Hand-over note after the customer visit

The customer supplies loading equipment to builders of lathes, presses and moulding machines, who sell it as part of their own machines. They need a floor-mounted six-axis industrial robot arm to lift parts from a conveyor, turn them and load them. They will take 300 a year.

What they ask for:
- Payload 25 kg with gripper, its centre of mass up to 60 mm ahead of the tool face and 60 mm off its axis. Reach 1,750 mm from the first axis to the wrist centre.
- At least 150° of swing each way about the upright axis. With full load, 130°/s on the three main axes and 250°/s on the wrist axes.
- Return to a taught point within 0.15 mm.
- With the wrist straight, the last 700 mm behind the tool face must pass a machine door 260 mm wide and 200 mm high.
- Grippers fit ISO 9409-1-50-4-M6.
- Their pedestal is 580 mm square on top, with four M16 anchors on a 450 mm square and two 12 mm dowels 450 mm apart on the cross centre line.
- No more than 320 kg, for the builders' hoists.
- Their cabinet gives 400 V three-phase, 6 kW. The arm must unplug from it at the robot, and still know its position after a month unplugged.
- An overrun at full speed and full load on any main axis must be stopped mechanically.
- It runs two shifts, indoors and behind a fence. Parts come out wet and drip on it. There is no wash-down.

Our works is that of an ordinary machine builder: sheet metal, welding, turning, milling, grinding, moulding, painting and assembly. Foundries, forges, gear cutters, extruders, platers and electronics firms are within reach.

**Design reasoning**

**What the load asks of each axis**

The worst case is the arm stretched level. The payload's centre is √(220² + 60²) = 228 mm from the wrist centre. With J5 turned so that it lies farthest out, it is 740 + 827 + 228 = 1,795 mm from the shoulder axis J2, which gives 25 × 9.81 × 1.795 = 440 N m. The links add an estimated 710 N m. At J4 and J5 the lever is the same 228 mm.

| Axis | Needs, N m | Gives, N m |
|---|---|---|
| J1 | acceleration only | 980, peak 2,450 |
| J2 | about 1,150 | 1,225 |
| J3 | about 410 | 600 |
| J4, J5 | 56 + about 5 of its own = 61 | 119, 71 |
| J6 | 25 × 9.81 × 0.06 = 15 | 39 |

Stretched and turning at 170°/s, arm and load carry 880 J about J1. That is an inertia of 200 kg m², so the peak torque would reach full speed in about 0.24 s. Within the cabinet's 6 kW it takes 0.27 s.

**Arranging the arm**

1. **Link lengths.** J2 stands 184 mm out from J1 and 690 mm up. The lower arm is 740 mm long. The wrist centre lies 815 mm ahead of J3 and 140 mm above it, so 827 mm away. Nearly equal links let the arm fold close to its base.

2. **J3's drive sits at the elbow.** A parallel linkage could keep it at the shoulder. That would take at most 16.8 kg off the elbow and save at most 16.8 × 9.81 × 0.74 = 122 N m at J2. But a parallelogram locks when its links line up, so it cannot give J3's swing of 230°.

3. **One lower arm, on the left.** A fork would be stiffer, but its second leg would have to pass outside the J2 motor, which reaches 122 mm to the right of centre. With one leg the forearm folds past the arm. The price is twist, so the arm is a closed box with 7 mm walls. It bows outward and carries the hose inside.

4. **Wrist motors lie across the forearm.** They sit 155 and 255 mm behind the wrist centre and drive it by toothed belts. Motors at the elbow would relieve J3 by only 3.4 × 9.81 × 0.61 = 20 N m, and would need nested shafts where the cables now run. Over its side covers the forearm is 230 mm wide.

**Gearing without lost motion**

5. **J1 to J3 use cycloidal reducers**, J4 to J6 strain-wave units. Ordinary gear trains would put their backlash directly at the link; here the spur gears and belts come before the reducer, which divides their play. Each reducer carries its link on its own bearings; at J5 a ball bearing on the far side of the wrist helps.

6. **J1 is hollow.** Its 2.5 kW motor stands off centre and drives through 21 and 80 teeth, then 36.4:1, about 139 in all. A cable loop outside the base, at 300 mm radius to clear its corners, would have to take up 1.8 m over the 340° swing.

7. **J2 and J3 have motors in line**, 3 kW at 145:1 and 1.5 kW at 121:1. J2's motor seat and reducer seat are cut in one holding, because the pinion runs between two crank gears.

8. **J4** has 750 W at 80:1 and a hollow centre. **J5** and **J6** have 400 W each, at 80:1 and 50:1. J6 turns the corner through a mitre pair. Tilting J5 also turns J6, and the controller takes that out.

9. **A pilot centres each link on its reducer; a diamond pin only clocks it.** A full round pin would fight the pilot over small errors in radius.

**Stopping a runaway arm**

10. **J1: a steel pin that bends.** A tooth under the turret meets it at 171°. Bending about 25° at 2 kN m absorbs the 880 J, with 24 kN on the tooth. The energy of J1's rotor comes on top, and has still to be added to the pin's sum. The pin is then changed.

11. **J2 and J3: polyurethane buffers**, 50 × 75 and 40 × 50 mm, 3° past the working range. J2's buffer must absorb 890 J, of which 280 J is the fall over its own stroke. A bare iron stop that gives 2 mm would still see 610 / 0.002 = 305 kN on average; the buffer is estimated to peak at 67 kN.

**Getting cables through six axes**

12. **No lead is broken between socket and motor.** The harness rises through a 44 mm tube in J1. Its two trunks follow a 40 mm hose through the lower arm, and the wrist leads pass a 34 mm tube in J4. Its socket modules measure 34 × 15 mm and pass the J1 tube. Clips 640 mm apart at J1 spread 170° to 266° per metre; at J4, 570 mm apart, it is 316°. The torsion cable is rated for 360°.

13. **Two sockets of different size** at the back of the base cannot be swapped. Behind their plate a board with two lithium cells keeps the encoders' turn counts.

14. **Drips are led away.** A rubber boot roofs the J1 tube, the leads dip below the sockets, and two 8 mm bores drain the well round the J1 reducer.

**Making 300 a year**

- Base, turret and lower arm: ductile iron, cored sand castings, the last two in EN-GJS-500-14. Welding such hollow shapes would mean many plates, and distortion to machine out.
- Elbow, forearm, wrist and covers: A356 aluminium sand castings. In iron the same shapes would weigh 2.6 times as much, at the end of the longest lever. Hard washers spread the forearm's screw load.
- Lower arm: both pilots and faces cut in one holding, so that J2 and J3 stay parallel.
- Gears: 16MnCr5, turned, hobbed and carburised.
- Tubes, sleeve, trunnion and tool flange: turned C45. Bevel shafts: 42CrMo4, with ground journals.
- Plates and brackets: laser-cut steel. Gaskets: cut nitrile. Boot and hose bush: moulded nitrile.
- Bought: motors with brakes and multi-turn encoders, reducers, belts, pulleys, mitre gears, bearings, seals, buffers, sockets, clamps and the base's cap.

**Assembly and service**

1. Fit the cable tube, locating pin, stop pin and front cap to the base.
2. Build the J1 gears and reducer into the turret, lower it on and bolt it from inside the base. Add the boot and motor.
3. Add the J2 reducer, lower arm and J2 motor, then the elbow with its J3 reducer, and the J3 motor.
4. Fit the J4 drive and forearm, then the wrist housing, J5 reducer and trunnion, then the J6 shaft, reducer and tool flange.
5. Draw the harness's wrist leads from the elbow through the J4 tube and plug them into the wrist motors. Fit these with their belts, tension them on slotted plates and close the side covers.
6. Pull the rest of the harness from the elbow down to the base, close the elbow cover and the clamps, snap the modules into their sockets and fit the socket plate.
7. Anchor, grease, set the zeros with pins in the mastering holes, and run in.

The elbow cover lifts 150 mm on its spare cable, and the side covers expose both belts.

**Checked against the brief**

- Payload: met by calculation at J3 to J6, but not yet shown at J2, which stands at 94% of its rating on an estimate. The links' moment must be worked out from their masses before release; above 1,225 − 440 = 785 N m, J2 needs a larger reducer. The reducers' tilting-moment ratings are to be confirmed.
- Reach: met, 184 + 740 + 827 = 1,751 mm. With J2 only 180 mm out from J1 it would miss by 3 mm; the 4 mm add nothing to J2's load.
- Swing: met, ±170°.
- Main-axis speed: met by calculation. At full reach J2's rated power would sustain only 3,000 × 0.75 / 1,150 = 1.96 rad/s, or 112°/s, but its whole swing of 205° lasts just 1.6 s at 130°/s. Its motor then turns at 130 / 6 × 145 = 3,142 rpm, below its limit of 4,000, and needs at most 1,150 / (145 × 0.75) = 10.6 N m, below its rated 14.3. That is 3,480 W, 16% over its rated power, which a servo motor bears for seconds; its heating is to be tested on the real cycle. At 130°/s the J1 and J3 motors turn at about 3,000 and 2,620 rpm, and J3 needs 410 × 2.27 / 0.75 = 1,240 W of its 1,500.
- Wrist speed: J4 and J6 meet it by calculation: at 250°/s they need 61 × 4.36 / 0.62 = 429 W of 750 and 15 × 4.36 / 0.7 = 93 W of 400, at 3,333 and 2,083 rpm. J5 is to be tested: 400 × 0.7 / 61 = 4.6 rad/s, or 263°/s, leaves only 5% to spare.
- Return within 0.15 mm: to be tested.
- Door: met, 230 × 158 mm.
- Tool flange and pedestal: met; the flange has four M6 on a 50 mm circle, the foot four 18 mm holes on a 450 mm square and two 12 mm dowel holes 450 mm apart on the cross centre line. The foot is 510 mm square.
- Mass: estimated at 250 to 280 kg; to be weighed.
- Supply: 400 V met. The motors' ratings add up to 8.55 kW, so 6 kW is to be tested on the real cycle. J1 alone peaks at 2,450 × 2.97 / 0.75 = 9.7 kW, so the settings that go with the arm limit the drives to 6 kW together, at the cost of slower starts. That leaves J1 at most 6,000 × 0.75 = 4,500 W: its peak torque lasts up to 4,500 / 2,450 = 1.84 rad/s, reached in 0.15 s, and the other 540 J take 0.12 s.
- Unplugging at the robot: met, at two sockets with locking levers.
- A month unplugged: met by calculation; 0.2 mA × 720 h = 144 mAh, a small part of one AA lithium cell.
- Overrun: to be tested. In the castings, the root of J2's buffer wedge and the worst corner of its fixed stops see an estimated 245 to 250 MPa. Common ductile iron yields at 250 MPa, so turret and lower arm are cast in EN-GJS-500-14, which yields at about 390 MPa.
- Drips: to be tested. The base is open below, so it has no IP rating. A rubber cap is pressed into the 56 mm hole in its front, to keep splashes off the backs of the 400 V sockets; its ribs take up the tolerance of the cast bore.
- Two-shift life of belts and harness: to be tested. That of the reducers isn't shown; it has to be calculated from the mean torque and speed of the customer's cycle, J2 first. The hose's loops stand out beside the arm, and the cell must leave them room.

design.py (build123d, millimetres) builds the pieces and their assembly, and ends with product, the parts list, where each made piece names the folder of its shop programs. Part 1 of 5:

FILE: design.py
"""Six-axis handling robot: 25 kg at a reach of 1750."""
import math
from bisect import bisect
from functools import cache
from itertools import accumulate
from typing import NamedTuple

from build123d import *


# ---------------------------------------------------------------- kinds of feature
PITCH = {3: 0.5, 4: 0.7, 5: 0.8, 6: 1, 8: 1.25, 10: 1.5, 12: 1.75, 16: 2}
CLEARANCE = {3: 3.4, 4: 4.5, 5: 5.5, 6: 6.6, 8: 9, 10: 11, 12: 13.5, 16: 18}
CAP_HEAD = {3: (5.5, 2.5), 4: (7, 3), 5: (8.5, 4), 6: (10, 5), 8: (13, 6), 10: (16, 8), 12: (18, 10), 16: (24, 14)}  # ISO 4762: across, key
TAP_RUNOUT = 3  # pitches drilled beyond a blind thread
DRILL_POINT, JIG_POINT = (0.5 / math.tan(math.radians(angle / 2)) for angle in (140, 118))  # the points of carbide and of steel drills, per mm of drill
STOCK = 3  # cored holes are this much smaller a side than their seats
CORD, GROOVE_WIDE, GROOVE_DEEP = 2, 3, 1.6  # all O-rings are squeezed 20%: that of the trunnion in its bore, the others on a face
PLAY = 0.02  # off the diameter of a pilot or a shaft that slides into its seat
TIGHT = 0.01  # on the diameter of a journal under a ball bearing, k5
EDGE_BREAK, CAST_BREAK = 0.5, 2  # the chamfer round a machined face; the round or chamfer that is cast on where no cutter reaches
RUN = 0.05  # between the fixed and the turning part of a bought unit
BUFFER_STUD, OVERTRAVEL = (8, 10), 3  # a buffer's stud; the degrees from the end of a range to its stop


class Holes(NamedTuple):
    """Like holes in one face, whose normal points out of the metal. kind: drill, tap or ream. head: a counterbore (across, high) over the face. pitch: of a fine thread.
    sunk: how many of a hole's mouths lie open to the hand, and are countersunk."""
    name: str
    face: Plane
    points: list
    d: float
    depth: float
    kind: str = "drill"
    through: bool = False
    head: tuple = None
    pitch: float = None
    point: float = DRILL_POINT
    sunk: int = 0


class Seat(NamedTuple):
    """A round recess under the origin of a face, with its lead-in chamfer; fit: H7."""
    name: str
    face: Plane
    d: float
    depth: float
    lead: float = 0
    fit: bool = False


class Gear(NamedTuple):
    """Involute teeth of 20 degrees between two heights; one tooth points along +X."""
    module: float
    teeth: int
    low: float
    high: float

    @property
    def pitch(self):
        return self.module * self.teeth / 2

    @property
    def tip(self):
        return self.pitch + self.module

    @property
    def backlash(self):
        return 0.05 * self.module


def facing(way, x=0, y=0, z=0):
    """The plane through x, y, z that faces that way, seen from outside: its second axis is Z, or Y on level faces."""
    normal, across = {"+X": ((1, 0, 0), (0, 1, 0)), "-X": ((-1, 0, 0), (0, -1, 0)), "+Y": ((0, 1, 0), (-1, 0, 0)),
                      "-Y": ((0, -1, 0), (1, 0, 0)), "+Z": ((0, 0, 1), (1, 0, 0)), "-Z": ((0, 0, -1), (-1, 0, 0))}[way]
    return Plane((x, y, z), across, normal)


def polar(r, degrees):
    return r * math.cos(math.radians(degrees)), r * math.sin(math.radians(degrees))


def ring(across, count, start=0):
    return [polar(across / 2, start + 360 * k / count) for k in range(count)]


def clusters(across, middles, count, step):
    return [polar(across / 2, middle + step * (k - (count - 1) / 2)) for middle in middles for k in range(count)]


def corners(wide, high, u=0, v=0):
    return [(u + a * wide / 2, v + b * high / 2) for a, b in ((-1, -1), (1, -1), (1, 1), (-1, 1))]


def passing(name, tapped, face, depth, head=None):
    """The clearance holes for the screws of a group of tapped holes."""
    return Holes(name, face, tapped.points, CLEARANCE[tapped.d], depth, through=True, head=head)


def ports(name, face, points, wall):
    """Holes for taper plugs DIN 906 M8 x 1."""
    return Holes(name, face, points, 8, wall, "tap", True, pitch=1)


def earth_stud(face, point, thread, sunk, through=False):
    """An M5 thread under a spot face, which is masked and stays bare of paint."""
    return Holes("earth stud", face, [point], 5, thread, "tap", through, (16, sunk))


def mastering(face, point, d, depth, through=False, sunk=0):
    """Each axis has one such hole on either link. At zero, one pin passes both (J1 to J3), or a gauge with two pins drops into them (J4 to J6)."""
    return Holes("mastering hole", face, [point], d, depth, "ream", through, point=JIG_POINT, sunk=sunk)


def on_rim(plane, r, degrees, along):
    """The plane that touches a cylinder about the plane's normal."""
    out = polar(1, degrees)
    return Plane(plane.from_local_coords((*polar(r, degrees), along)), plane.z_dir, plane.x_dir * out[0] + plane.y_dir * out[1])


class Buffers(NamedTuple):
    """Two solid polyurethane buffers, back to back on a wedge. Angles run from the front over the top; each buffer ends in a radial plane, spread from the wedge's middle."""
    across: int
    high: int
    out: int  # their radius from the axis
    x: int
    turn: int
    spread: int
    stop: int  # the degrees that a fixed stop takes up

    def foot(self, side, off=0):
        """A point of one buffer's seat, off its middle."""
        return Vector(self.out + off, -side * self.high).rotate(Axis.Z, self.turn + side * self.spread)

    def wedge(self):
        r = self.across / 2
        return [(*tuple(self.foot(side, off))[:2], 3) for side, off in ((-1, -r - 3), (-1, r + 3), (1, r + 3), (1, -r - 3))]

    def holes(self):
        plane = facing("-X", self.x)
        ways = [(side, plane.from_local_coords(polar(side, self.turn + side * self.spread + 90)) - plane.origin) for side in (-1, 1)]
        return [Holes("buffer hole", Plane(plane.from_local_coords(self.foot(side)), (1, 0, 0), way), [(0, 0)], BUFFER_STUD[0], BUFFER_STUD[1] + 2, "tap") for side, way in ways]

    def stops(self, joint_range):
        """The two fixed stops, each from its face to its back."""
        low, high = sorted(self.turn - end for end in joint_range)
        clear = self.spread + OVERTRAVEL
        return [(low - clear, low - clear - self.stop), (high + clear, high + clear + self.stop)]


# ---------------------------------------------------------------- axes
J2_OUT, J2_UP = 184, 690  # J2 from J1 and from the floor
ARM = 740  # J2 to J3
RISE = 140  # J3 to J4
FOREARM = 815  # J3 to the wrist centre, along J4
TO_FLANGE = 160  # wrist centre to the tool face
TILT = 20
PAYLOAD = 25
RANGES = {"J1": (-170, 170), "J2": (-85, 120), "J3": (-150, 80), "J4": (-180, 180), "J5": (-125 - TILT, 125 - TILT), "J6": (-360, 360)}

ON_ARM = Pos(0, -J2_OUT, J2_UP)
ON_ELBOW = ON_ARM * Pos(0, 0, ARM)
ON_FOREARM = ON_ELBOW * Pos(0, -FOREARM, RISE)
ON_WRIST = ON_FOREARM * Rot(TILT, 0, 0)


# ---------------------------------------------------------------- servo motors: flange face at z = 0, shaft up, sockets toward +Y
class Motor(NamedTuple):
    rating: str
    size: int
    pilot: tuple  # across, high
    flange: int
    bolts: tuple  # circle, thread
    shaft: tuple  # across, from its shoulder, to its end
    key: tuple  # wide, long, its middle
    end_thread: int
    stator: int
    brake: int
    encoder: tuple  # across, long
    grams: tuple  # stator, rotor, brake, encoder

    @property
    def points(self):
        return ring(self.bolts[0], 4, 45)

    @property
    def seal(self):
        """The O-ring groove in the flange."""
        return self.pilot[0] + self.pilot[1] + 3

    @property
    def end_hole(self):
        return Holes("shaft end", facing("+Z", z=self.shaft[2]), [(0, 0)], self.end_thread, 2.5 * self.end_thread + 2, "tap")

    @property
    def sockets(self):
        """Where the power and the encoder socket stand."""
        return [facing("+Y", 0, self.size / 2 - 2, -self.stator - self.brake / 2), facing("+Y", 0, self.encoder[0] / 2 + 1, -self.stator - self.brake - self.encoder[1] / 2)]


J1_MOTOR = Motor("2.5 kW 400 V, 11.9 N m, up to 4000 rpm", 130, (110, 6), 12, (145, 8), (22, 9, 55), (6, 32, 36), 8, 120, 40, (80, 40), (5600, 2500, 1500, 400))
J2_MOTOR = Motor("3 kW 400 V, 14.3 N m, up to 4000 rpm", 130, (110, 6), 12, (145, 8), (22, 9, 55), (6, 32, 32), 5, 132, 40, (80, 40), (6100, 2700, 1500, 400))
J3_MOTOR = Motor("1.5 kW 400 V, 7.2 N m, up to 4000 rpm", 130, (110, 6), 12, (145, 8), (22, 9, 55), (6, 32, 32), 5, 82, 40, (80, 40), (3600, 1600, 1500, 400))
J4_MOTOR = Motor("750 W 400 V, 2.4 N m, up to 5000 rpm", 80, (70, 3), 8, (90, 5), (19, 5, 35), (6, 22, 22), 6, 88, 36, (72, 26), (1600, 700, 650, 150))
WRIST_MOTOR = Motor("400 W 400 V, 1.27 N m, up to 6000 rpm", 60, (50, 3), 7, (70, 4), (14, 5, 30), (5, 12, 23), 5, 62, 32, (54, 22), (850, 350, 400, 100))
KEY_DEPTHS = {4: (2.5, 1.8), 5: (3, 2.3), 6: (3.5, 2.8)}  # DIN 6885: in the shaft, in the hub
MOTOR_RIBS, MOTOR_RIB_STEP, MOTOR_RIB, MOTOR_RIB_END = 5, 15, (7, 2), 6  # the grooves between the ribs on each side of a large motor: wide, deep
SOCKET_THREAD, SOCKET_HIGH, PLUG_HIGH, PLUG_OUT = 23, 16, 34, 38  # M23 angled plugs of the large motors
SMALL_PLUG = (22, 14, 12)  # flat plugs of the small motors: long, wide, high


# ---------------------------------------------------------------- cycloidal reducers: output face at z = 0, motor side up
class Cycloidal(NamedTuple):
    rating: str
    output: int
    core: int  # the carrier inside its main bearings
    carrier_long: int
    front: int  # where the case starts
    flange: tuple  # across, from, to
    pilot: int
    long: int
    case_bolts: tuple  # points, thread
    carrier_holes: Holes
    dowel: Holes
    seals: tuple  # O-ring grooves in the carrier and in the case
    pins: int
    crank: Gear
    cranks: tuple  # their angles
    pinion_teeth: int
    grams: tuple  # case, carrier, a main bearing, a crank

    @property
    def crank_out(self):
        return self.crank.module * (self.crank.teeth + self.pinion_teeth) / 2

    @property
    def ratio(self):
        return 1 + self.pins * self.crank.teeth / self.pinion_teeth


OUTPUT = facing("-Z")
DOWEL, DOWEL_LONG = 8, 16
# The pilot centres each link on its reducer, and a diamond pin only clocks it: the pin's lands lie across the radius, so its hole may be 0.11 nearer or farther
DIAMOND_PLAY, DIAMOND_LAND, DIAMOND_NARROW = 0.06, 0.25, 0.75  # off the head's diameter; a land, and the head between the lands, in diameters
DIAMOND_GRIP = 0.02  # its shank is ground p6 for the link's H7 hole, and the floors of two blind holes keep it in
J1_GEAR = Cycloidal("hollow cycloidal reducer, 980 N m, ratio 36.4", 170, 160, 60, 7, (250, 37, 60), 200, 72, (ring(230, 12, 15), 10),
                    Holes("carrier", OUTPUT, clusters(124, (30, 150, 270), 3, 19), 12, 22, "tap"), Holes("dowel", OUTPUT, [(0, 62)], DOWEL, 9, "ream"),
                    (97, 207), 72, Gear(1.5, 28, 62, 72), (90, 210, 330), 57, (7400, 9500, 450, 240))
J2_GEAR = Cycloidal("cycloidal reducer, 1225 N m, ratio 145", 192, 168, 72, 9, (245, 9, 39), 200, 72, (ring(224, 16, 11.25), 10),
                    Holes("carrier", OUTPUT, clusters(150, (0, 180), 6, 19), 10, 20, "tap"), Holes("dowel", OUTPUT, [polar(80, 59)], DOWEL, 9, "ream"),
                    (181, 205), 40, Gear(1, 72, 4, 16), (90, 270), 20, (6200, 8300, 480, 520))
J3_GEAR = Cycloidal("cycloidal reducer, 600 N m, ratio 121", 150, 130, 76, 21, (198, 21, 47), 160, 76, (ring(184, 16, 11.25), 8),
                    Holes("carrier", OUTPUT, clusters(110, (0, 180), 4, 22), 10, 20, "tap"), Holes("dowel", OUTPUT, [polar(58, 51)], DOWEL, 9, "ream"),
                    (141, 167), 40, Gear(1, 54, 4, 16), (90, 270), 18, (3700, 4500, 380, 350))
CYCLOIDALS = {"J1": J1_GEAR, "J2": J2_GEAR, "J3": J3_GEAR}
MAIN_BEARING = (21, 14, 8)  # from, wide, thick
CRANK_SHAFT, ECCENTRIC = 20, 28
HUB_SEAL = 15  # at J2 and J3 the carrier's screws lie inside its O-ring, so each has one of its own


# ---------------------------------------------------------------- strain wave reducers: output face at z = 0, motor side up
class StrainWave(NamedTuple):
    rating: str
    ratio: int
    output: tuple  # across, long
    body: int
    flange: tuple  # across, from, to
    pilot: int  # behind the flange
    long: int
    case_bolts: tuple
    output_holes: Holes
    dowel: Holes
    seal: tuple  # O-ring groove in the case: across, at which height
    output_seal: int  # the one in the output face
    generator: int  # the input shaft in the case
    grams: tuple  # case, output, wave generator


WRIST_BOLTS = (ring(101, 12, 15), 4)
SMALL_DOWEL, SMALL_DOWEL_LONG = 5, 10
J4_GEAR = StrainWave("hollow strain wave reducer, size 40, 137 N m, ratio 50", 50, (140, 17), 140, (170, 18, 33), 140, 76, (ring(157, 12, 15), 6),
                     Holes("output", OUTPUT, ring(122, 12, 15), 6, 12, "tap"), Holes("dowel", OUTPUT, [(0, 61)], SMALL_DOWEL, 6, "ream"), (145, 33), 104, 70, (2400, 1700, 1100))
J5_GEAR = StrainWave("sealed strain wave reducer with input shaft, size 25, 82 N m, ratio 80", 80, (86, 7), 90, (110, 30, 40), 90, 44, WRIST_BOLTS,
                     Holes("output", OUTPUT, ring(48, 8, 22.5), 6, 12, "tap"), Holes("dowel", OUTPUT, [(0, 35)], SMALL_DOWEL, 5.5, "ream"), None, 80, 26, (800, 650, 200))
J6_GEAR = StrainWave("strain wave reducer, size 25, 39 N m, ratio 50", 50, (86, 7), 90, (110, 30, 40), 80, 44, WRIST_BOLTS,
                     Holes("output", OUTPUT, ring(74, 12, 15), 4, 8, "tap"), Holes("dowel", OUTPUT, [(0, -20)], SMALL_DOWEL, 5.5, "ream"), (88, 40), 20, 26, (800, 600, 150))
J4_HOLLOW, J4_SPIGOT, J4_INPUT_END = 44, 50, 110
J6_SCREW_WAY, J6_HUB_WALL = 12, 4  # the wave generator's end screw goes in through the output; the tool flange closes that hole
J6_GREASE_WAYS = Holes("grease ways", facing("+Z", z=J6_GEAR.long), ring(46, 4), 10, J6_GEAR.long - 30, through=True)
J4_INPUT_HOLES = Holes("gear screws", facing("+Z", z=J4_INPUT_END), ring(60, 6), 4, 9, "tap")

# ---------------------------------------------------------------- base: origin on J1, on the floor
FOOT, FOOT_THICK, FOOT_CORNER = 510, 14, 25
ANCHORS, ANCHOR_HIGH = 450, 38
BOX, BASE_WALL = 324, 7
DECK, DECK_TOP, DECK_THICK = 410, 360, 10
SKIRT_FRONT, SKIRT_SIDE, SKIRT_RETURN = 330, 310, 45  # the deck's rim: its lower edge in front and at the sides, and how far the side rim turns in
EYE_PAD, EYE_PAD_HIGH = 44, 8
EYES = corners(DECK - 56, DECK - 70)
PORT, PORT_UP, PORT_COLLAR = 56, 170, 32
TUB, TUB_FLOOR, TUB_UNDER, TUB_FOOT = 216, 340, 310, 156  # the well that holds the J1 reducer
BASE_RIBS, BASE_RIB_END = 8, 240  # from the well to the walls and the corners, and how low they reach there
J1_FACE = 335
WINDOW, WINDOW_UP, WINDOW_PAD = (196, 150), 122, 6  # for the connector plate
PLATE, PLATE_THICK = (240, 194), 5
GASKET, GASKET_SET = 1, 0.85  # as cut, and as squeezed
BACK = facing("+Y", 0, BOX / 2 + WINDOW_PAD, WINDOW_UP)
# The J1 stop: a tooth under the turret meets a mild steel pin at 171 degrees. Stretched out with 25 kg at 170 degrees a second the arm brings 880 J.
# The pin takes that by bending 25 degrees at 2 kN m, which is 24 kN on the tooth and 4.5 kN m on J1, and is then changed
STOP_OUT, STOP_PIN, STOP_PIN_SPAN, STOP_SLEEVE = 186, 30, (240, 382), (38, 20)
STOP_BOSS, STOP_BOSS_SPAN, STOP_NOTCH = 54, (230, 290), 112
J1_TUBE, J1_TUBE_BORE, J1_TUBE_FLANGE, J1_TUBE_FOOT, J1_TUBE_TOP = 50, 44, (84, 5), 324, 484
J1_TUBE_SEAL, J4_TUBE_SEAL, GROMMET = 55, 49, (1.5, 10, 3)  # O-ring grooves under the tubes' flanges; a grommet's wall, skirt and lip
J1_CLIP, BOOT_CLIP, J4_CLIP, CLIP_WIDE, CLIP_WALL, CLIP_TAB = 30, 40, 15, 12, 2.5, (17, 1.6)  # DIN 3016-1 clips: their bores; the screw from the bore, and the tab's thickness
BRACKET, BRACKET_FOOT, BRACKET_THICK, BRACKET_EDGE = 44, 26, 4, 10  # the clips' brackets, bent on their own thickness
BASE_BRACKET, TURRET_BRACKET = 130, 42  # the height of the clip's screw on each
# The boot roofs the J1 tube and turns with the turret. Its clip squeezes its neck on the leads, and holds its skirt down on a faced boss
BOOT_NECK, BOOT_NECK_LONG, BOOT_SKIRT, BOOT_WALL, BOOT_PRESS, BOOT_BOSS = BOOT_CLIP + 1, 20, (63, 14), 3, 0.5, 68
J1_LEADS = {"J1 power": (9, 12, -1), "J1 encoder": (6, -11, 9), "J2 power": (9, -12, -1), "J2 encoder": (6, 11, 9),  # each lead: across, and its x and y in the boot
            "power trunk": (14, 0, -8), "encoder trunk": (12, 0, 8), "earth": (3, -10, -12)}
TRUNKS = [J1_LEADS[f"{kind} trunk"] for kind in ("power", "encoder")]

ANCHOR_HOLES = Holes("anchor holes", facing("+Z", z=FOOT_THICK), corners(ANCHORS, ANCHORS), CLEARANCE[16], FOOT_THICK, through=True)
FOOT_DOWELS = Holes("foot dowel holes", facing("-Z"), ring(ANCHORS, 2), 12, FOOT_THICK, "ream", True, sunk=2)
EYE_HOLES = Holes("lifting eye holes", facing("+Z", z=DECK_TOP + EYE_PAD_HIGH), EYES, 12, EYE_PAD_HIGH + DECK_THICK, "tap", True, sunk=1)
FRONT_HOLES = Holes("bracket holes", facing("-Y", y=-BOX / 2), [(u, 225 + 20 * k) for u in (-15, 15) for k in range(4)], 6, BASE_WALL, "tap", True, sunk=1)
DECK_HOLES = ports("deck tooling holes", facing("+Z", z=DECK_TOP), corners(280, 170), DECK_THICK)  # plugged
DRAIN, DRAIN_BOSS, DRAIN_FALL, DRAIN_LONG = 8, 18, 35, 84  # from the floor of the well, down inside a rib and out through each side wall
WELL_DRAINS = [Holes("well drain", Plane((side * (TUB / 2 - DRAIN), 0, TUB_FLOOR + 5), (0, 1, 0), (side * out, 0, -down)).offset(DRAIN_LONG), [(0, 0)], DRAIN, DRAIN_LONG, through=True)
               for side in (-1, 1) for out, down in [polar(1, DRAIN_FALL)]]
PLATE_HOLES = Holes("connector plate holes", BACK, corners(PLATE[0] - 20, PLATE[1] - 20) + [(0, v * (PLATE[1] / 2 - 10)) for v in (-1, 1)], 5, BASE_WALL + WINDOW_PAD, "tap", True)
STOP_HOLE = Holes("stop pin seat", facing("+Z", z=STOP_PIN_SPAN[0]), [(0, STOP_OUT)], CLEARANCE[8], STOP_PIN_SPAN[0] - STOP_BOSS_SPAN[0], through=True,
                  head=(STOP_PIN, STOP_BOSS_SPAN[1] - STOP_PIN_SPAN[0]))
EARTH_EAR, EARTH_SUNK = 26, 9  # in a corner of the window
BASE_EARTH_HOLE = earth_stud(BACK.offset(-EARTH_SUNK), (12 - WINDOW[0] / 2, 12 - WINDOW[1] / 2), 12, EARTH_SUNK, True)
J1_MASTER = (128, -180)
BASE_MASTER = mastering(facing("+Z", z=DECK_TOP), J1_MASTER, DOWEL, DECK_THICK, True, sunk=1)
J1_PILOT = Seat("J1 carrier pilot", facing("+Z", z=TUB_FLOOR), J1_GEAR.output, TUB_FLOOR - J1_FACE, 1, True)
J1_TUBE_SEAT = Seat("cable tube seat", facing("+Z", z=J1_FACE), J1_TUBE_FLANGE[0], J1_FACE - J1_TUBE_FOOT, 0.5, True)
J1_TUBE_HOLES = Holes("cable tube holes", facing("+Z", z=J1_TUBE_FOOT), ring(68, 4, 45), 5, 9, "tap")
J1_OUTLET = ports("J1 grease outlet", facing("-Z", z=TUB_UNDER), [(0, 35)], J1_TUBE_FOOT - TUB_UNDER)
CARRIER_SPOT, CARRIER_WASHER = (24, 2), (13, 20, 2)  # a spot face and a hard washer under each of the J1 carrier's screws
J1_CARRIER_HOLES = passing("J1 carrier holes", J1_GEAR.carrier_holes, facing("-Z", z=TUB_UNDER + CARRIER_SPOT[1]), J1_FACE - TUB_UNDER - CARRIER_SPOT[1], CARRIER_SPOT)
J1_DOWEL_HOLE = Holes("J1 dowel hole", facing("+Z", z=J1_FACE), J1_GEAR.dowel.points, DOWEL, DOWEL_LONG / 2, "ream")


# connector plate and battery board, seen from behind
class Socket(NamedTuple):
    """A bulkhead housing of the heavy-duty B series, as its screws and its cut-out are standard."""
    at: tuple
    screws: tuple
    cut_out: tuple
    modules: int


POWER_SOCKET, ENCODER_SOCKET = Socket((0, -52), (130, 32), (112, 35), 6), Socket((60, 18), (83, 32), (65, 35), 3)  # sizes 24 B and 10 B
SOCKETS, SOCKET_FLANGE, SOCKET_OUT, SOCKET_BACK, MODULE = (POWER_SOCKET, ENCODER_SOCKET), 4, 29, 26, (14.6, 34)
LEVER, LEVER_WIDE, LEVER_OUT = (2, 12), 57, 16  # a locking lever's cheeks: thick, high; its width over them; how far its grip stands past the housing's screws
SOCKET_HOLES = Holes("socket holes", facing("+Z", z=PLATE_THICK), [p for socket in SOCKETS for p in corners(*socket.screws, *socket.at)], 4, PLATE_THICK, "tap", True)
EARTH_HOLE = Holes("earth stud", facing("-Z"), [(84, -40)], 5, PLATE_THICK, "tap", True)
AT_PLATE_BRACKET = Pos(-44, -14) * Rot(0, 180, 0)
BOARD, BOARD_THICK, BOARD_CORNER, BOARD_AT, STANDOFF = (110, 62), 1.6, 3, (-36, 42), (4.2, 14)
BOARD_HOLES, BOARD_PLUGS = corners(BOARD[0] - 9, BOARD[1] - 9), [(-45, 11 * k) for k in (-1, 0, 1)]  # a plug for each module of the encoder socket
CELL_PLUS, CELL_ROW, HOLDER_PEG, HOLDER_PEGS = -12, 11, 2.6, [(2.75, 6), (49.25, -6)]  # Keystone 2460 AA holders, from their plus pins
BRACKET_SCREWS = [(side * (BRACKET / 2 - BRACKET_EDGE), BRACKET_FOOT - 8) for side in (-1, 1)]
PLATE_BRACKET_HOLES = Holes("bracket holes", Plane(AT_PLATE_BRACKET), BRACKET_SCREWS, 5, PLATE_THICK, "tap", True)

# ---------------------------------------------------------------- turret: origin on J1, on the floor
UNDER = J1_FACE + J1_GEAR.flange[2]
FLOOR_TOP, FLOOR_LEFT, FLOOR_RIGHT, FLOOR_FRONT, FLOOR_BACK, FLOOR_CORNER = 430, -188, 156, -205, 135, 16
TURRET_WALL = 8
HOUSING, HOUSING_TOP = 300, 475  # over the J1 gears
GEAR_ROOM, BOSS_UNDER = 176, 443
J1_MOTOR_FACE, MOTOR_PAD, MOTOR_PAD_UNDER = 478, 140, 455
LUG, LUG_UNDER = (104, 40), 384  # under the front edge
TOOTH, TOOTH_UNDER = (20, 30), 364  # of the J1 stop
TURRET_RIBS, TURRET_RIB = (30, 140, 180, 208, 233, 256, 284, 330), 8  # under the floor, from the J1 bolt ring outward
J2_FACE, DRUM, DRUM_END, DRUM_STEP, J2_MOTOR_FACE = -191, 290, -122, 206, -90
J2_MOTOR_PAD, STEP_BLEND, HOUSING_BLEND = (175, 2), 12, 16  # the raised seat of the J2 motor: across, high; the blends at the feet of the drum's step and of the gear housing
GUSSET_FOOT, GUSSET_TOP, CHEEK_ROUND = -48, 545, 5
WEB, J2_MOTOR_WALL = (-180, -172), 22  # the cheek is a closed box: its outer wall
CHEEK_CORES, CHEEK_TIE = [(-148, -132, 38), (-153, 80, 30)], (-50, 585)  # x, y and size of the core holes under it; y, z of a boss across it
# Inside the cheek two ribs feed its bosses from the drum's ring as the casting freezes: where they start, their width, and their thickness with the wall
FEED_RIB_START, FEED_RIB_WIDE, FEED_RIB_THICK = 122, 28, 26
PAD_OUT, PAD_WIDE, PAD_SPAN = 168, 24, (-48, 52)  # the upright pad in front of the drum
TOP_PAD = 62  # the one on top of the drum, which stands as far out
# At 150 degrees a second J2 brings 520 J in links and payload and 90 J in its rotor, and their weight adds 280 J over the stroke.
# A buffer takes these 890 J at half its height, with 67 kN; the gearing has only the rotor to stop, with 1.4 kN m
J2_BUFFERS = Buffers(50, 75, 155, -217, 236, 34, 18)
J2_STOPS, J2_STOP_RADII, J2_STOP_END, J2_STOP_FLARE = J2_BUFFERS.stops(RANGES["J2"]), (128, 180), -236, 16
HOSE, HOSE_HOLE = 40, 40.5
CLAMP, CLAMP_HOLES, CLAMP_GRIP = (71, 30, 29), 52, 0.6  # DIN 3015-1 halves, group 5: long, wide, high; their ribs squeeze the hose
TURRET_HOSE, TURRET_HOSE_TURN, TURRET_HOSE_LEAN = (100, 710), 236, 30  # y, z of the hose's last clamp, the way to its plate's screws, and its lean to the rear
# A rubber bush closes the hose: its cuff is stretched over the hose's end, and a second clamp squeezes its head on the two trunks
HOSE_END, BUSH_CUFF, BUSH_SHOULDER, BUSH_HEAD, BUSH_LONG = 30, (46, 12), 3, HOSE + 1, 36  # the hose's end lies so far beyond the middle of its clamp
PLATE_CLAMPS = (0, HOSE_END + BUSH_SHOULDER + CLAMP[1] / 2)
HOSE_PLATE_THICK, HOSE_PLATE_HOLES = 8, (170, 205)  # the screws' distances from the clamp
ON_HOSE_PLATE = Pos(0, 0, HOSE_PLATE_THICK) * Rot(0, 0, TURRET_HOSE_LEAN + TURRET_HOSE_TURN - 180)
PLATE_CLAMP_HOLES = Holes("clamp holes", Plane(ON_HOSE_PLATE), [(u, along) for along in PLATE_CLAMPS for u, _ in ring(CLAMP_HOLES, 2)], 6, HOSE_PLATE_THICK, "tap", True)

CENTRE_SMALL = Gear(1.5, J1_GEAR.pinion_teeth, 396, 408)  # the J1 gears, at their heights
CENTRE_LARGE, WHEEL_WEB = Gear(2, 80, 424, 440), (140, 10)  # the wheel is recessed: across, thickness left
J1_PINION = Gear(2, 21, 36, 56)  # from the motor's face
J1_MOTOR_OUT = CENTRE_LARGE.pitch + J1_PINION.pitch
WASHER_POCKET = 36  # cored under the J1 pinion, round its washer and end screw
CENTRE_BEARING, CENTRE_FOOT, CENTRE_BORE, CENTRE_NECK, CENTRE_FLANGE = (60, 78, 10), 381, 53, 63, 81  # 6812
CENTRE_SPRING = 2  # the upper bearing floats in its seat, under a wave spring
CENTRE_HOLES = Holes("wheel holes", facing("+Z", z=CENTRE_LARGE.low), ring(72, 8), 4, 10, "tap")
J1_SEAL = (J1_TUBE, 68, 8)
J2_OUTPUT = J2_FACE - J2_GEAR.flange[2]

J1_CASE_SEAT = Seat("J1 case pilot", facing("-Z", z=UNDER), J1_GEAR.pilot, J1_GEAR.long - J1_GEAR.flange[2] + 1, 1, True)
J1_CASE_HOLES = Holes("J1 case holes", J1_CASE_SEAT.face, *J1_GEAR.case_bolts, 15, "tap")
CENTRE_SEAT = Seat("centre gear bearing seat", facing("-Z", z=BOSS_UNDER), CENTRE_BEARING[1], CENTRE_BEARING[2] + CENTRE_SPRING, 0.5, True)
J1_SEAL_SEAT = Seat("J1 lip seal seat", facing("-Z", z=BOSS_UNDER + CENTRE_SEAT.depth), J1_SEAL[1], 10, 0.5, True)
J1_MOTOR_SEAT = Seat("J1 motor pilot", facing("+Z", 0, J1_MOTOR_OUT, J1_MOTOR_FACE), J1_MOTOR.pilot[0], 7, 0.5, True)
J1_MOTOR_HOLES = Holes("J1 motor holes", J1_MOTOR_SEAT.face, J1_MOTOR.points, 8, 15, "tap")
J2_CASE_SEAT = Seat("J2 case pilot", facing("-X", J2_FACE, -J2_OUT, J2_UP), J2_GEAR.pilot, 28, 1, True)
J2_CASE_HOLES = Holes("J2 case holes", J2_CASE_SEAT.face, *J2_GEAR.case_bolts, 19, "tap")
J2_MOTOR_SEAT = Seat("J2 motor pilot", facing("+X", J2_MOTOR_FACE, -J2_OUT, J2_UP), J2_MOTOR.pilot[0], 8, 0.5, True)  # its face and pilot are cut in one holding with the reducer's
J2_MOTOR_HOLES = Holes("J2 motor holes", J2_MOTOR_SEAT.face, J2_MOTOR.points, 8, 15, "tap")
FLOOR_HOLES = Holes("floor tooling holes", facing("+Z", z=FLOOR_TOP), [(-32, -180), (32, -180), (130, 110)], 6.8, FLOOR_TOP - LUG_UNDER, through=True, sunk=1)
PAD_HOLES = Holes("pad holes", facing("-Y", FLOOR_LEFT + PAD_WIDE / 2, -J2_OUT - PAD_OUT, J2_UP), [(0, -30), (0, 28)], 8, 12, "tap", sunk=1)
TOP_PAD_HOLES = Holes("top pad holes", facing("+Z", PAD_HOLES.face.origin.X, -J2_OUT + 8, J2_UP + PAD_OUT), [(0, -20), (0, 20)], 8, 12, "tap", sunk=1)
LID_PAD = facing("+Z", BRACKET_EDGE - BRACKET / 2 - BOOT_CLIP / 2 - CLIP_TAB[0], -BOOT_CLIP / 2 - CLIP_WALL, J1_MOTOR_FACE)  # under the clip's bracket and the earth stud
AT_TURRET_BRACKET, BOOT_SEAT = LID_PAD.location * Rot(0, 0, 180), facing("+Z", z=J1_MOTOR_FACE)
LID_PAD_SIZE, LID_PAD_MIDDLE, LID_PAD_UNDER = (48, 50), (0, -25), 452
LID_BRACKET_HOLES = Holes("bracket holes", Plane(AT_TURRET_BRACKET), BRACKET_SCREWS, 5, 10, "tap")
TURRET_EARTH_HOLE = Holes("earth stud", LID_PAD, [(8, -38)], 5, 10, "tap")  # the pad is masked and stays bare of paint
J2_MASTER, MASTER_BOSS = polar(J2_BUFFERS.out + 10, J2_BUFFERS.turn), 26
TURRET_MASTERS = [mastering(facing("-Z", z=UNDER + 4), (-J1_MASTER[0], J1_MASTER[1]), DOWEL, FLOOR_TOP - UNDER - 4, True, sunk=2),
                  mastering(facing("-X", FLOOR_LEFT, -J2_OUT, J2_UP), J2_MASTER, DOWEL, 14)]
J1_GREASE = ports("J1 grease ports", facing("+Z", z=HOUSING_TOP), [(-68, 10), (70, -20)], 10)
J2_GREASE_TURN, J2_GREASE_POCKET = 12, (24, 15)
J2_GREASE = ports("J2 grease port", on_rim(facing("-X", 0, -J2_OUT, J2_UP), DRUM_STEP / 2, J2_GREASE_TURN, 105), [(0, 0)], 14)
TURRET_HOSE_PLANE = facing("-X", J2_FACE, *TURRET_HOSE)
TURRET_HOSE_HOLES = Holes("hose plate holes", TURRET_HOSE_PLANE, [polar(r, 180 - TURRET_HOSE_TURN) for r in HOSE_PLATE_HOLES], 8, 14, "tap")
HOSE_PAD_MIDDLE = TURRET_HOSE_PLANE.from_local_coords(polar(sum(HOSE_PLATE_HOLES) / 2, 180 - TURRET_HOSE_TURN))

# ---------------------------------------------------------------- lower arm: origin on J2
ARM_ROWS = [(-6, -284, -234, 114, 5), (45, -320, -238, 113, 5), (95, -355, -254, 109, 5), (140, -371, -277, 103, 5), (190, -378, -297, 97, 5),  # height, x0, x1, half depth, fullness
            (275, -380, -308, 90, 5), (375, -379, -310, 85, 5), (475, -377, -305, 81, 5), (555, -375, -291, 80, 5), (595, -364, -279, 81, 5),
            (635, -335, -257, 84, 5), (680, -297, -232, 89, 5), (742, -243, -215, 94, 5)]
ARM_WALL, ARM_ROOM, SPOT_FACE = 7, (106, 632), (18, 2)
LOW_HUB, LOW_HUB_SPAN, LOW_POCKET, LOW_FLOOR = 240, (-290, -224), 196, -254
HUB_PAD, HUB_PAD_TOP, HUB_PAD_SPAN = 56, 136, (-276, -242)  # the raised pad on the lower hub: wide, its top, and its sides
TOP_HUB, TOP_HUB_SPAN, TOP_POCKET, TOP_FLOOR = 200, (-247, -207), 142, -240
J3_FACE = -165
J3_OUTPUT = J3_FACE - J3_GEAR.flange[2]
LOW_CLAMP, TOP_CLAMP = facing("-X", -301, 0, 14), Plane(Pos(-288, 8, 670) * Rot(-35, 0, 0) * facing("-X").location)  # their pads; the upper one aims the hose to the rear
LOW_WINDOW, TOP_WINDOW = (60, 100, 24, 0, 100), (60, 80, 24, -12, 640)  # for the hose: wide, long, corner, y, z
ARM_LUG_SPAN, ARM_LUG_ROOT = (-279, -245, -192), 130  # the plate and the wedge of the J2 buffers; the plate's cast face stands clear of them
# At 170 degrees a second J3 brings 160 J in links and payload and 45 J in its rotor, and their weight adds 70 J: a buffer takes that in 22 of its 50, with 33 kN
J3_BUFFERS = Buffers(40, 50, 124, -187, 50, 33, 14)
J3_STOPS, J3_STOP_RADII, J3_STOP_SPAN = J3_BUFFERS.stops(RANGES["J3"]), (103, 144), (-262, -170)
J3_MASTER = polar(J3_BUFFERS.out, sum(J3_STOPS[1]) / 2)

J2_PILOT = Seat("J2 carrier pilot", facing("+X", LOW_HUB_SPAN[1]), J2_GEAR.output, LOW_HUB_SPAN[1] - J2_OUTPUT, 1, True)
J3_PILOT = Seat("J3 carrier pilot", facing("+X", TOP_HUB_SPAN[1], 0, ARM), J3_GEAR.output, TOP_HUB_SPAN[1] - J3_OUTPUT, 1, True)
LOW_RELIEF, TOP_RELIEF, RELIEF_DEEP = 124, 86, 8  # cast into the middle of each pilot
J2_CARRIER_HOLES = passing("J2 carrier holes", J2_GEAR.carrier_holes, facing("-X", LOW_FLOOR + SPOT_FACE[1]), J2_OUTPUT - LOW_FLOOR - SPOT_FACE[1], SPOT_FACE)
J3_CARRIER_HOLES = passing("J3 carrier holes", J3_GEAR.carrier_holes, facing("-X", TOP_FLOOR + SPOT_FACE[1], 0, ARM), J3_OUTPUT - TOP_FLOOR - SPOT_FACE[1], SPOT_FACE)
J2_DOWEL_HOLE = Holes("J2 dowel hole", facing("+X", J2_OUTPUT), [(-u, v) for u, v in J2_GEAR.dowel.points], DOWEL, DOWEL_LONG / 2, "ream")
J3_DOWEL_HOLE = Holes("J3 dowel hole", facing("+X", J3_OUTPUT, 0, ARM), [(-u, v) for u, v in J3_GEAR.dowel.points], DOWEL, DOWEL_LONG / 2, "ream")
LOW_GREASE = ports("J2 grease ports", facing("-X", LOW_FLOOR), [(-46, -22), (46, -22)], J2_OUTPUT - RELIEF_DEEP - LOW_FLOOR)
TOP_GREASE = ports("J3 grease ports", facing("-X", TOP_FLOOR, 0, ARM), ring(56, 2), J3_OUTPUT - RELIEF_DEEP - TOP_FLOOR)
LOW_CLAMP_HOLES, TOP_CLAMP_HOLES = (Holes("clamp holes", pad, ring(CLAMP_HOLES, 2), 6, 16, "tap") for pad in (LOW_CLAMP, TOP_CLAMP))
HUB_RIM_HOLES = [Holes("bracket hole", on_rim(facing("-X"), LOW_HUB / 2, turn, -LOW_HUB_SPAN[0] - 14), [(0, 0)], 6, 10, "tap") for turn in (-5, -17)]
ARM_MASTERS = [mastering(facing("+X", ARM_LUG_SPAN[2]), (-J2_MASTER[0], J2_MASTER[1]), DOWEL, ARM_LUG_SPAN[2] - ARM_LUG_SPAN[0], True),
               mastering(facing("+X", J3_STOP_SPAN[1], 0, ARM), (-J3_MASTER[0], J3_MASTER[1]), DOWEL, 14)]

# input pinions of J2 and J3: from the motor's face
SLEEVE, SLEEVE_END, SLEEVE_RELIEF, PINION_BORE, PINION_SCREW_SEAT = 35, 62, (29, 5), 9, 75
J3_MOTOR_FACE = -50
J2_PINION = Gear(1, J2_GEAR.pinion_teeth, J2_MOTOR_FACE - J2_OUTPUT - 17, J2_MOTOR_FACE - J2_OUTPUT - 3)
J3_PINION = Gear(1, J3_GEAR.pinion_teeth, J3_MOTOR_FACE - J3_OUTPUT - 17, J3_MOTOR_FACE - J3_OUTPUT - 3)

# ---------------------------------------------------------------- elbow housing: origin on J3
ELBOW_DRUM, ELBOW_DRUM_END = 224, -112
ELBOW_LEFT, ELBOW_SHOULDER, BARREL = -162, 160, 192
ELBOW_FRONT, ELBOW_BACK, ELBOW_BELLY, ELBOW_WALL = -114, 100, 69, 8
NOSE, NOSE_FACE = 186, -125
MOTOR_WALL = (-27, -13)
BLOCK_END, BLOCK_ROOT = -207, -142  # the wedge of the J3 buffers, and its pad inside the housing
J4_OUTPUT = NOSE_FACE - J4_GEAR.flange[2]
J4_WHEEL, J4_PINION, J4_TURN = Gear(1.5, 56, 0, 14), Gear(1.5, 35, 18, 36), 195
J4_MOTOR_AT = Vector(*polar(J4_WHEEL.pitch + J4_PINION.pitch, J4_TURN)) + Vector(0, RISE)  # x, z
J4_TUBE, J4_TUBE_BORE, J4_TUBE_FLANGE, J4_TUBE_LONG, J4_SEAL = 40, 34, (74, 4), 152, (40, 52, 7)
COVER_DEEP, COVER_RIM, COVER_WALL = 70, 8, 4
COVER_BACK, EARTH_BOSS = 6, (22, 4)  # the wall that carries the hose fitting, and a boss on it
CLIP_POST, CLIP_POST_AT, CLIP_POST_END, MASTER_EAR = 20, (42, RISE - J4_CLIP / 2 - CLIP_TAB[0]), 26, (24, 18)
ELBOW_POST = 16  # the elbow's clip post is slim, so that the motor wall feeds it as the casting freezes

J3_CASE_SEAT = Seat("J3 case pilot", facing("-X", J3_FACE), J3_GEAR.pilot, 31, 1, True)
J3_CASE_HOLES = Holes("J3 case holes", J3_CASE_SEAT.face, *J3_GEAR.case_bolts, 17, "tap")
J3_MOTOR_SEAT = Seat("J3 motor pilot", facing("+X", J3_MOTOR_FACE), J3_MOTOR.pilot[0], 12, 0, True)
J3_MOTOR_HOLES = Holes("J3 motor holes", J3_MOTOR_SEAT.face, J3_MOTOR.points, 8, 20, "tap")
J4_CASE_SEAT = Seat("J4 case pilot", facing("-Y", 0, NOSE_FACE, RISE), J4_GEAR.pilot, 30, 0.5, True)
J4_CASE_HOLES = Holes("J4 case holes", J4_CASE_SEAT.face, *J4_GEAR.case_bolts, 17, "tap")
J4_MOTOR_SEAT = Seat("J4 motor pilot", facing("+Y", J4_MOTOR_AT.X, MOTOR_WALL[1], J4_MOTOR_AT.Y), J4_MOTOR.pilot[0], J4_MOTOR.pilot[1] + 0.5, 0.5, True)
J4_MOTOR_HOLES = Holes("J4 motor holes", J4_MOTOR_SEAT.face, J4_MOTOR.points, 5, 9.2, "tap")
J4_SEAL_SEAT = Seat("J4 lip seal seat", facing("+Y", 0, MOTOR_WALL[1], RISE), J4_SEAL[1], J4_SEAL[2] + 1, 0.5, True)
REAR = facing("+Y", y=ELBOW_BACK)
COVER_HOLES = Holes("cover holes", REAR, [(151, 80), (151, 153), (84, 190), *[(u, RISE + v) for u, v in (polar(BARREL / 2 - 9, a) for a in (100, 160))], (-52, 79), (8, 77)], 5, 13, "tap")
COVER_FLUTES = (-45, 20, 65, 100, 160, -125, -90)  # the way in which each screw's flute opens
GLANDS = Holes("gland holes", facing("+Z", z=COVER_DEEP), [(-52, 106), (-62, 146)], 16, COVER_BACK, "tap", True, pitch=1.5)  # for the J3 leads
FITTING_SEAT = Seat("hose fitting hole", facing("+Z", 0, RISE, COVER_DEEP), HOSE_HOLE, COVER_BACK)
COVER_EARTH_HOLE = earth_stud(facing("-Z", z=COVER_DEEP - COVER_BACK - EARTH_BOSS[1] + 2), (-48, 172), COVER_BACK + EARTH_BOSS[1] - 2, 2, True)
ELBOW_FRONT_HOLES = Holes("bracket holes", facing("-Y", y=ELBOW_FRONT), [(-151, 72), (-151, 110)], 8, 10, "tap", sunk=1)
DRUM_HOLES = Holes("drum tooling holes", facing("-X", ELBOW_LEFT), [polar(105, a) for a in (190, 270, 350)], 6.8, ELBOW_DRUM_END - ELBOW_LEFT, through=True, sunk=2)
J4_GREASE = ports("J4 grease and tooling holes", facing("+Y", 0, MOTOR_WALL[1] - STOCK, RISE), [polar(56, a) for a in (80, 135, 240)], MOTOR_WALL[1] - STOCK - MOTOR_WALL[0])
J3_GREASE = ports("J3 grease port", on_rim(facing("-X"), ELBOW_DRUM / 2, 210, 127.5), [(0, 0)], 17)
CONE_PORT, CONE_SLOPE = on_rim(facing("-X"), 83, 5, 82), 28  # on the front of the cone that carries the J3 motor
CONE_GREASE = ports("J3 grease inlet", Plane(CONE_PORT.location * Rot(0, -CONE_SLOPE, 0)), [(0, 0)], 20)
ELBOW_CLIP_HOLE = Holes("clip hole", facing("+Y", CLIP_POST_AT[0], CLIP_POST_END, CLIP_POST_AT[1]), [(0, 0)], 5, 12, "tap")
ELBOW_MASTERS = [mastering(facing("-X", ELBOW_LEFT), J3_MASTER, DOWEL, MASTER_EAR[1], True, sunk=2), mastering(facing("+Z", 0, ELBOW_FRONT + 10, RISE + BARREL / 2), (0, 0), SMALL_DOWEL, 8)]

# ---------------------------------------------------------------- forearm: origin at the wrist centre
NECK_END = FOREARM + J4_OUTPUT
NECK_FLANGE, NECK_FLANGE_THICK, NECK_LIP = 152, 15, 4
NECK_BLEND = 8  # the screws' seat runs out in it with a blunt edge
NECK_SEAT, NECK_GRIP, NECK_WASHER = 107, 13, (6.4, 14, 2)  # outside this diameter the flange is faced to this thickness, for its screws' hard washers
NECK_BACK = facing("-Y", y=NECK_END - NECK_GRIP)
FOREARM_ROWS = [(80, -82, 82, 64, 4), (200, -82, 82, 60, 4), (310, -80, 80, 56, 4), (370, -74, 74, 55, 3.4), (440, -61, 61, 54, 2.6),  # distance, x0, x1, half height, fullness
                (520, -53, 53, 52, 2.1), (590, -51, 51, 51, 2), (NECK_END - 8, -51, 51, 51, 2)]
FOREARM_WALL, NECK_WALL = 6, 18
CHEEK_IN, CHEEK_WEB, CHEEK_OUT = 64, 73, 90
CHEEK_FRONT, CHEEK_REAR, CHEEK_LONG, RIM = 68, 60, 275, 11  # the side frames' radii, the distance between them, their rim
BRIDGE, BRIDGE_SLOPE = (86, 8), 0.76  # where the fork's root turns back to clear the wrist's nose
SIDE_COVER_HIGH, SIDE_COVER_WALL, SIDE_COVER_BEVEL, SIDE_COVER_LIP = 24, 4, 22, 7
PULLEY_TEETH, BELT_PITCH, BELT_WIDE, BELT_BACK, BELT_LINE = 28, 5, 9, 1.6, 0.57  # HTD 5M
PULLEY = PULLEY_TEETH * BELT_PITCH / math.pi - 2 * BELT_LINE
PULLEY_FROM, PULLEY_WIDE, PULLEY_FLANGE, PULLEY_LIP = 88, 16, 50, 2
PULLEY_GROOVE = (3.44, 2.96, 2.17, 0.45, 1.55)  # HTD 5M: wide at the tip and at the root, deep, tip and root radius
BELTS = {"+X": 450, "-X": 650}  # J5 on the right, J6 on the left
MOTOR_BACK = {way: (length - PULLEY_TEETH * BELT_PITCH) / 2 for way, length in BELTS.items()}
MOTOR_PLATE, MOTOR_PLATE_SCREWS, MOTOR_WINDOW, BELT_TAKE_UP = (106, 66, 5), (90, 40), (70, 92), 4
SIDES = {"+X": 1, "-X": -1}
FOREARM_CLIP, J5_MASTER, RIM_MASTER = facing("+X", -10, 312, 2), 28, 6  # the clip's boss; the J5 holes' angle over the nose; the depth of the holes in rims


def round_cheek(inset):
    """The screws of a side cover, from the wrist centre backward."""
    lean = math.degrees(math.asin((CHEEK_FRONT - CHEEK_REAR) / CHEEK_LONG))
    middle = polar((CHEEK_FRONT + CHEEK_REAR) / 2 - inset, 90 - lean)
    half = [polar(CHEEK_FRONT - inset, 145), polar(CHEEK_FRONT - inset, 90 - lean), (CHEEK_LONG / 2 + middle[0], middle[1]), *[(CHEEK_LONG + u, v) for u, v in [polar(CHEEK_REAR - inset, 90 - lean)]]]
    return half + [(CHEEK_LONG + CHEEK_REAR - inset, 0)] + [(u, -v) for u, v in half[::-1]]


SIDE_SCREWS = round_cheek(RIM / 2)
SIDE_HOLES = {way: Holes("side cover holes", facing(way, side * CHEEK_OUT), [(side * u, v) for u, v in SIDE_SCREWS], 4, 10, "tap") for way, side in SIDES.items()}
SIDE_COVER_HOLES = passing("screw holes", SIDE_HOLES["+X"], facing("+Z", z=SIDE_COVER_LIP), SIDE_COVER_LIP, (8, SIDE_COVER_HIGH - SIDE_COVER_LIP))
CHEEK_SEATS = {way: Seat("cheek bore", facing(way, side * CHEEK_WEB), J5_GEAR.body, CHEEK_WEB - CHEEK_IN, 0.5, True) for way, side in SIDES.items()}
CHEEK_RING_HOLES = {way: Holes("ring holes", seat.face, *WRIST_BOLTS, seat.depth, "tap", True) for way, seat in CHEEK_SEATS.items()}
MOTOR_PLATE_HOLES = {way: Holes("motor plate holes", CHEEK_SEATS[way].face, corners(*MOTOR_PLATE_SCREWS, side * MOTOR_BACK[way]), 5, CHEEK_WEB - CHEEK_IN, "tap", True) for way, side in SIDES.items()}
WRIST_MOTOR_HOLES = Holes("motor holes", facing("-Z"), WRIST_MOTOR.points, 4, MOTOR_PLATE[2], "tap", True)
J4_PILOT = Seat("J4 output pilot", facing("+Y", y=NECK_END + NECK_LIP), J4_GEAR.output[0], NECK_LIP, 0.5, True)
J4_TUBE_SEAT = Seat("cable tube seat", facing("+Y", y=NECK_END), J4_TUBE_FLANGE[0], J4_TUBE_FLANGE[1], 0.5, True)
J4_TUBE_HOLES = Holes("cable tube holes", facing("+Y", y=NECK_END - J4_TUBE_SEAT.depth), ring(60, 4, 45), 4, 9.2, "tap")

J4_OUTPUT_HOLES = passing("J4 output holes", J4_GEAR.output_holes, facing("+Y", y=NECK_END), NECK_GRIP)
J4_DOWEL_HOLE = Holes("J4 dowel hole", facing("+Y", y=NECK_END), J4_GEAR.dowel.points, SMALL_DOWEL, SMALL_DOWEL_LONG / 2, "ream")
FOREARM_CLIP_HOLE = Holes("clip hole", FOREARM_CLIP, [(0, 0)], 5, 12, "tap")
CLIP_ACCESS = Holes("way to the clip's screw", FOREARM_CLIP.offset(CHEEK_WEB - FOREARM_CLIP.origin.X), [(0, 0)], 16, CHEEK_WEB - CHEEK_IN, through=True)
FOREARM_MASTERS = [mastering(facing("+Z", 0, NECK_END - 6, NECK_FLANGE / 2), (0, 0), SMALL_DOWEL, RIM_MASTER), mastering(on_rim(facing("-X"), CHEEK_FRONT, J5_MASTER, 70), (0, 0), SMALL_DOWEL, RIM_MASTER)]

# ---------------------------------------------------------------- wrist: origin at the wrist centre, J6 along -Y
WRIST, WRIST_HALF, WRIST_NOSE, WRIST_NOSE_FACE = 158, 62, 120, 97
WRIST_ROOM, WRIST_ROOM_SPAN, WRIST_ROOM_FRONT, WRIST_HUB, WRIST_WALL = 144, (-40, 30), 58, 106, 9
J5_OUTPUT = CHEEK_WEB - J5_GEAR.flange[1]
J5_WALL = 10
J6_OUTPUT = WRIST_NOSE_FACE + J6_GEAR.flange[2]
# both bevel shafts and their housings, measured from the wrist centre
BEVEL_MODULE, BEVEL_TEETH, BEVEL_FACE, BEVEL_SPAN, BEVEL_BORE, BEVEL_KEY = 2, 20, 9, (15, 37), 12, (4, 14, 27)
SHAFT_BEARING, SHAFT_BEARINGS_AT, SHAFT_COLLAR, SHAFT_END = (15, 32, 9), (38, 67), 19, 103  # 6002
RUNNER, WRIST_SEAL = (15, 20, 12), (20, 32, 7)  # a hardened inner ring carries the end screw's clamp to the bearing; the cross shaft's lip seal runs on it
CIRCLIP, CIRCLIP_GROOVE = 1.2, (33.7, 1.3)  # DIN 472 for a bore of 32
SLEEVE_START, SLEEVE_PILOT, SLEEVE_FLANGE = 35, 46, (74, 74, 82)  # across, from, to
TRUNNION_PILOT, TRUNNION_SEAL_AT, TRUNNION_FLANGE, TRUNNION_END = 62, 50, (84, 54, 62), 86.5
SUPPORT_BEARING, SUPPORT_AT, WAVE_SPRING = (45, 68, 12), 69, 1.5  # 6909
BEARING_CAP_SPAN, CAP_PLAY = (67, 86), 0.4  # the cap centres itself on the bearing before it is screwed down, so the J5 reducer alone sets the axis
# tool flange, ISO 9409-1-50-4-M6: its z is the distance from the J6 output face
TOOL_FLANGE, TOOL_FACE, TOOL_PILOT, TOOL_RECESS, TOOL_LIP = 90, TO_FLANGE - J6_OUTPUT, (63, 6), (31.5, 6), 3

J5_CLEAR = Seat("room for the J5 case", facing("+X", WRIST_HALF), J5_GEAR.body + 3, WRIST_HALF - J5_OUTPUT - 6)
J5_PILOT = Seat("J5 output pilot", facing("+X", J5_OUTPUT + 6), J5_GEAR.output[0], 6, 0.5, True)
J5_OUTPUT_HOLES = passing("J5 output holes", J5_GEAR.output_holes, facing("-X", J5_OUTPUT - J5_WALL), J5_WALL, (11, J5_OUTPUT - J5_WALL - WRIST_ROOM_SPAN[1]))
J5_DOWEL_HOLE = Holes("J5 dowel hole", facing("+X", J5_OUTPUT), J5_GEAR.dowel.points, SMALL_DOWEL, SMALL_DOWEL_LONG / 2, "ream")
TRUNNION_RECESS = Seat("trunnion recess", facing("-X", -WRIST_HALF), TRUNNION_FLANGE[0] + 1, WRIST_HALF - TRUNNION_FLANGE[1])
TRUNNION_SEAT = Seat("trunnion pilot", facing("-X", -TRUNNION_FLANGE[1]), TRUNNION_PILOT, TRUNNION_FLANGE[1] + WRIST_ROOM_SPAN[0], 1, True)
TRUNNION_HOLES = Holes("trunnion holes", TRUNNION_SEAT.face, ring(73, 6), 4, 9.2, "tap")
J6_CASE_SEAT = Seat("J6 case pilot", facing("-Y", y=-WRIST_NOSE_FACE), J6_GEAR.pilot, 6, 0.5, True)
J6_CASE_HOLES = Holes("J6 case holes", J6_CASE_SEAT.face, *WRIST_BOLTS, 12, "tap")
SLEEVE_RECESS = Seat("sleeve recess", facing("-Y", y=J6_CASE_SEAT.depth - WRIST_NOSE_FACE), SLEEVE_FLANGE[0] + 2, WRIST_NOSE_FACE - J6_CASE_SEAT.depth - SLEEVE_FLANGE[1])
SLEEVE_SEAT = Seat("sleeve pilot", facing("-Y", y=-SLEEVE_FLANGE[1]), SLEEVE_PILOT, SLEEVE_FLANGE[1] - WRIST_ROOM_FRONT, 0.5, True)
SLEEVE_HOLES = Holes("sleeve holes", SLEEVE_SEAT.face, ring(60, 4, 45), 4, 10, "tap")
WRIST_TOOLING = [ports("tooling holes", facing(way, side * WRIST_HALF), [(side * u, v) for u, v in (polar(62, 75), polar(62, -75))], WRIST_WALL) for way, side in SIDES.items()]
WRIST_GREASE = ports("grease ports", facing("+Z", z=WRIST / 2), [(-24, 0), (12, 0)], (WRIST - WRIST_ROOM) / 2 + 1)
J6_GREASE = [ports("J6 grease port", on_rim(facing("-Y"), WRIST_NOSE / 2, turn, 86), [(0, 0)], (WRIST_NOSE - SLEEVE_RECESS.d) / 2 + 1) for turn in (0, 180)]
WRIST_MASTERS = [mastering(on_rim(facing("-X"), WRIST / 2, J5_MASTER, 55), (0, 0), SMALL_DOWEL, RIM_MASTER), mastering(on_rim(facing("-Y"), WRIST_NOSE / 2, 90, 88), (0, 0), SMALL_DOWEL, RIM_MASTER)]
TOOL_HOLES = Holes("tool holes", facing("+Z", z=TOOL_FACE), ring(50, 4, 45), 6, 12, "tap")
TOOL_DOWEL = Holes("tool dowel hole", TOOL_HOLES.face, [(0, 25)], 6, 8, "ream")
FLANGE_HOLES = passing("flange screw holes", J6_GEAR.output_holes, facing("+Z", z=10), 10, (8, TOOL_FACE - TOOL_PILOT[1] - 10))
FLANGE_DOWEL = Holes("J6 dowel hole", facing("-Z"), J6_GEAR.dowel.points, SMALL_DOWEL, SMALL_DOWEL_LONG / 2, "ream")
FLANGE_MASTER = mastering(on_rim(Plane.XY, TOOL_FLANGE / 2, 90, 6), (0, 0), SMALL_DOWEL, RIM_MASTER)


# ================================================================ modelling helpers
def outline(points):
    """A flat face through points (u, v); a third number rounds that corner."""
    ends = []
    for before, (u, v, *radius), after in zip(points[-1:] + points[:-1], points, points[1:] + points[:1]):
        p = Vector(u, v)
        if radius:
            a, b = (Vector(*before[:2]) - p).normalized(), (Vector(*after[:2]) - p).normalized()
            half = math.radians(a.get_angle(b)) / 2
            back = radius[0] / math.tan(half)
            ends.append((p + a * back, p + (a + b).normalized() * (radius[0] / math.sin(half) - radius[0]), p + b * back))
        else:
            ends.append((p,))
    edges = []
    for here, following in zip(ends, ends[1:] + ends[:1]):
        if len(here) == 3:
            edges.append(Edge.make_three_point_arc(*here))
        if (here[-1] - following[0]).length > 1e-6:
            edges.append(Edge.make_line(here[-1], following[0]))
    face = Face(Wire(edges))
    return face if face.normal_at().Z > 0 else -face


def spin(profile, plane=Plane.XY, mode=Mode.ADD):
    """Revolves a profile of (radius, height) about the plane's normal."""
    revolve(plane * (Plane.XZ * outline(profile)), Axis(plane.origin, plane.z_dir), mode=mode)


def disc(plane, across, low, high, mode=Mode.ADD):
    spin([(0, low), (across / 2, low), (across / 2, high), (0, high)], plane, mode)


def slab(plane, points, low, high, mode=Mode.ADD, taper=0):
    """Extrudes an outline between two heights over the plane."""
    face = points if isinstance(points, Face) else outline(points)
    extrude(plane.offset(low) * face, high - low, plane.z_dir, taper=taper, mode=mode)


def oblong(wide, high, radius, u=0, v=0):
    return [(*p, radius) for p in corners(wide, high, u, v)]


def spoke(radii, wide, degrees, radius=4):
    """The outline of a radial lug."""
    return [(*tuple(Vector(r, side * wide / 2).rotate(Axis.Z, degrees))[:2], radius) for r, side in ((radii[0], -1), (radii[1], -1), (radii[1], 1), (radii[0], 1))]


def sector(radii, angles, radius=3):
    """The outline of a stop between two radial faces."""
    first, last = sorted(angles)
    return [(*polar(r, a), radius) for r, a in ((radii[0], first), (radii[1], first), (radii[1], last), (radii[0], last))]


def teardrop(first, second, apart):
    """The outline round two circles of these radii, the second along +u."""
    lean = 90 - math.degrees(math.asin((first - second) / apart))
    a, b = Vector(*polar(first, lean)), Vector(*polar(second, lean)) + Vector(apart, 0)
    c, d = Vector(b.X, -b.Y), Vector(a.X, -a.Y)
    return Face(Wire([Edge.make_three_point_arc(a, (-first, 0), d), Edge.make_line(d, c), Edge.make_three_point_arc(c, (apart + second, 0), b), Edge.make_line(b, a)]))


def hexagon(across):
    return [polar(across / math.sqrt(3), 60 * k) for k in range(6)]
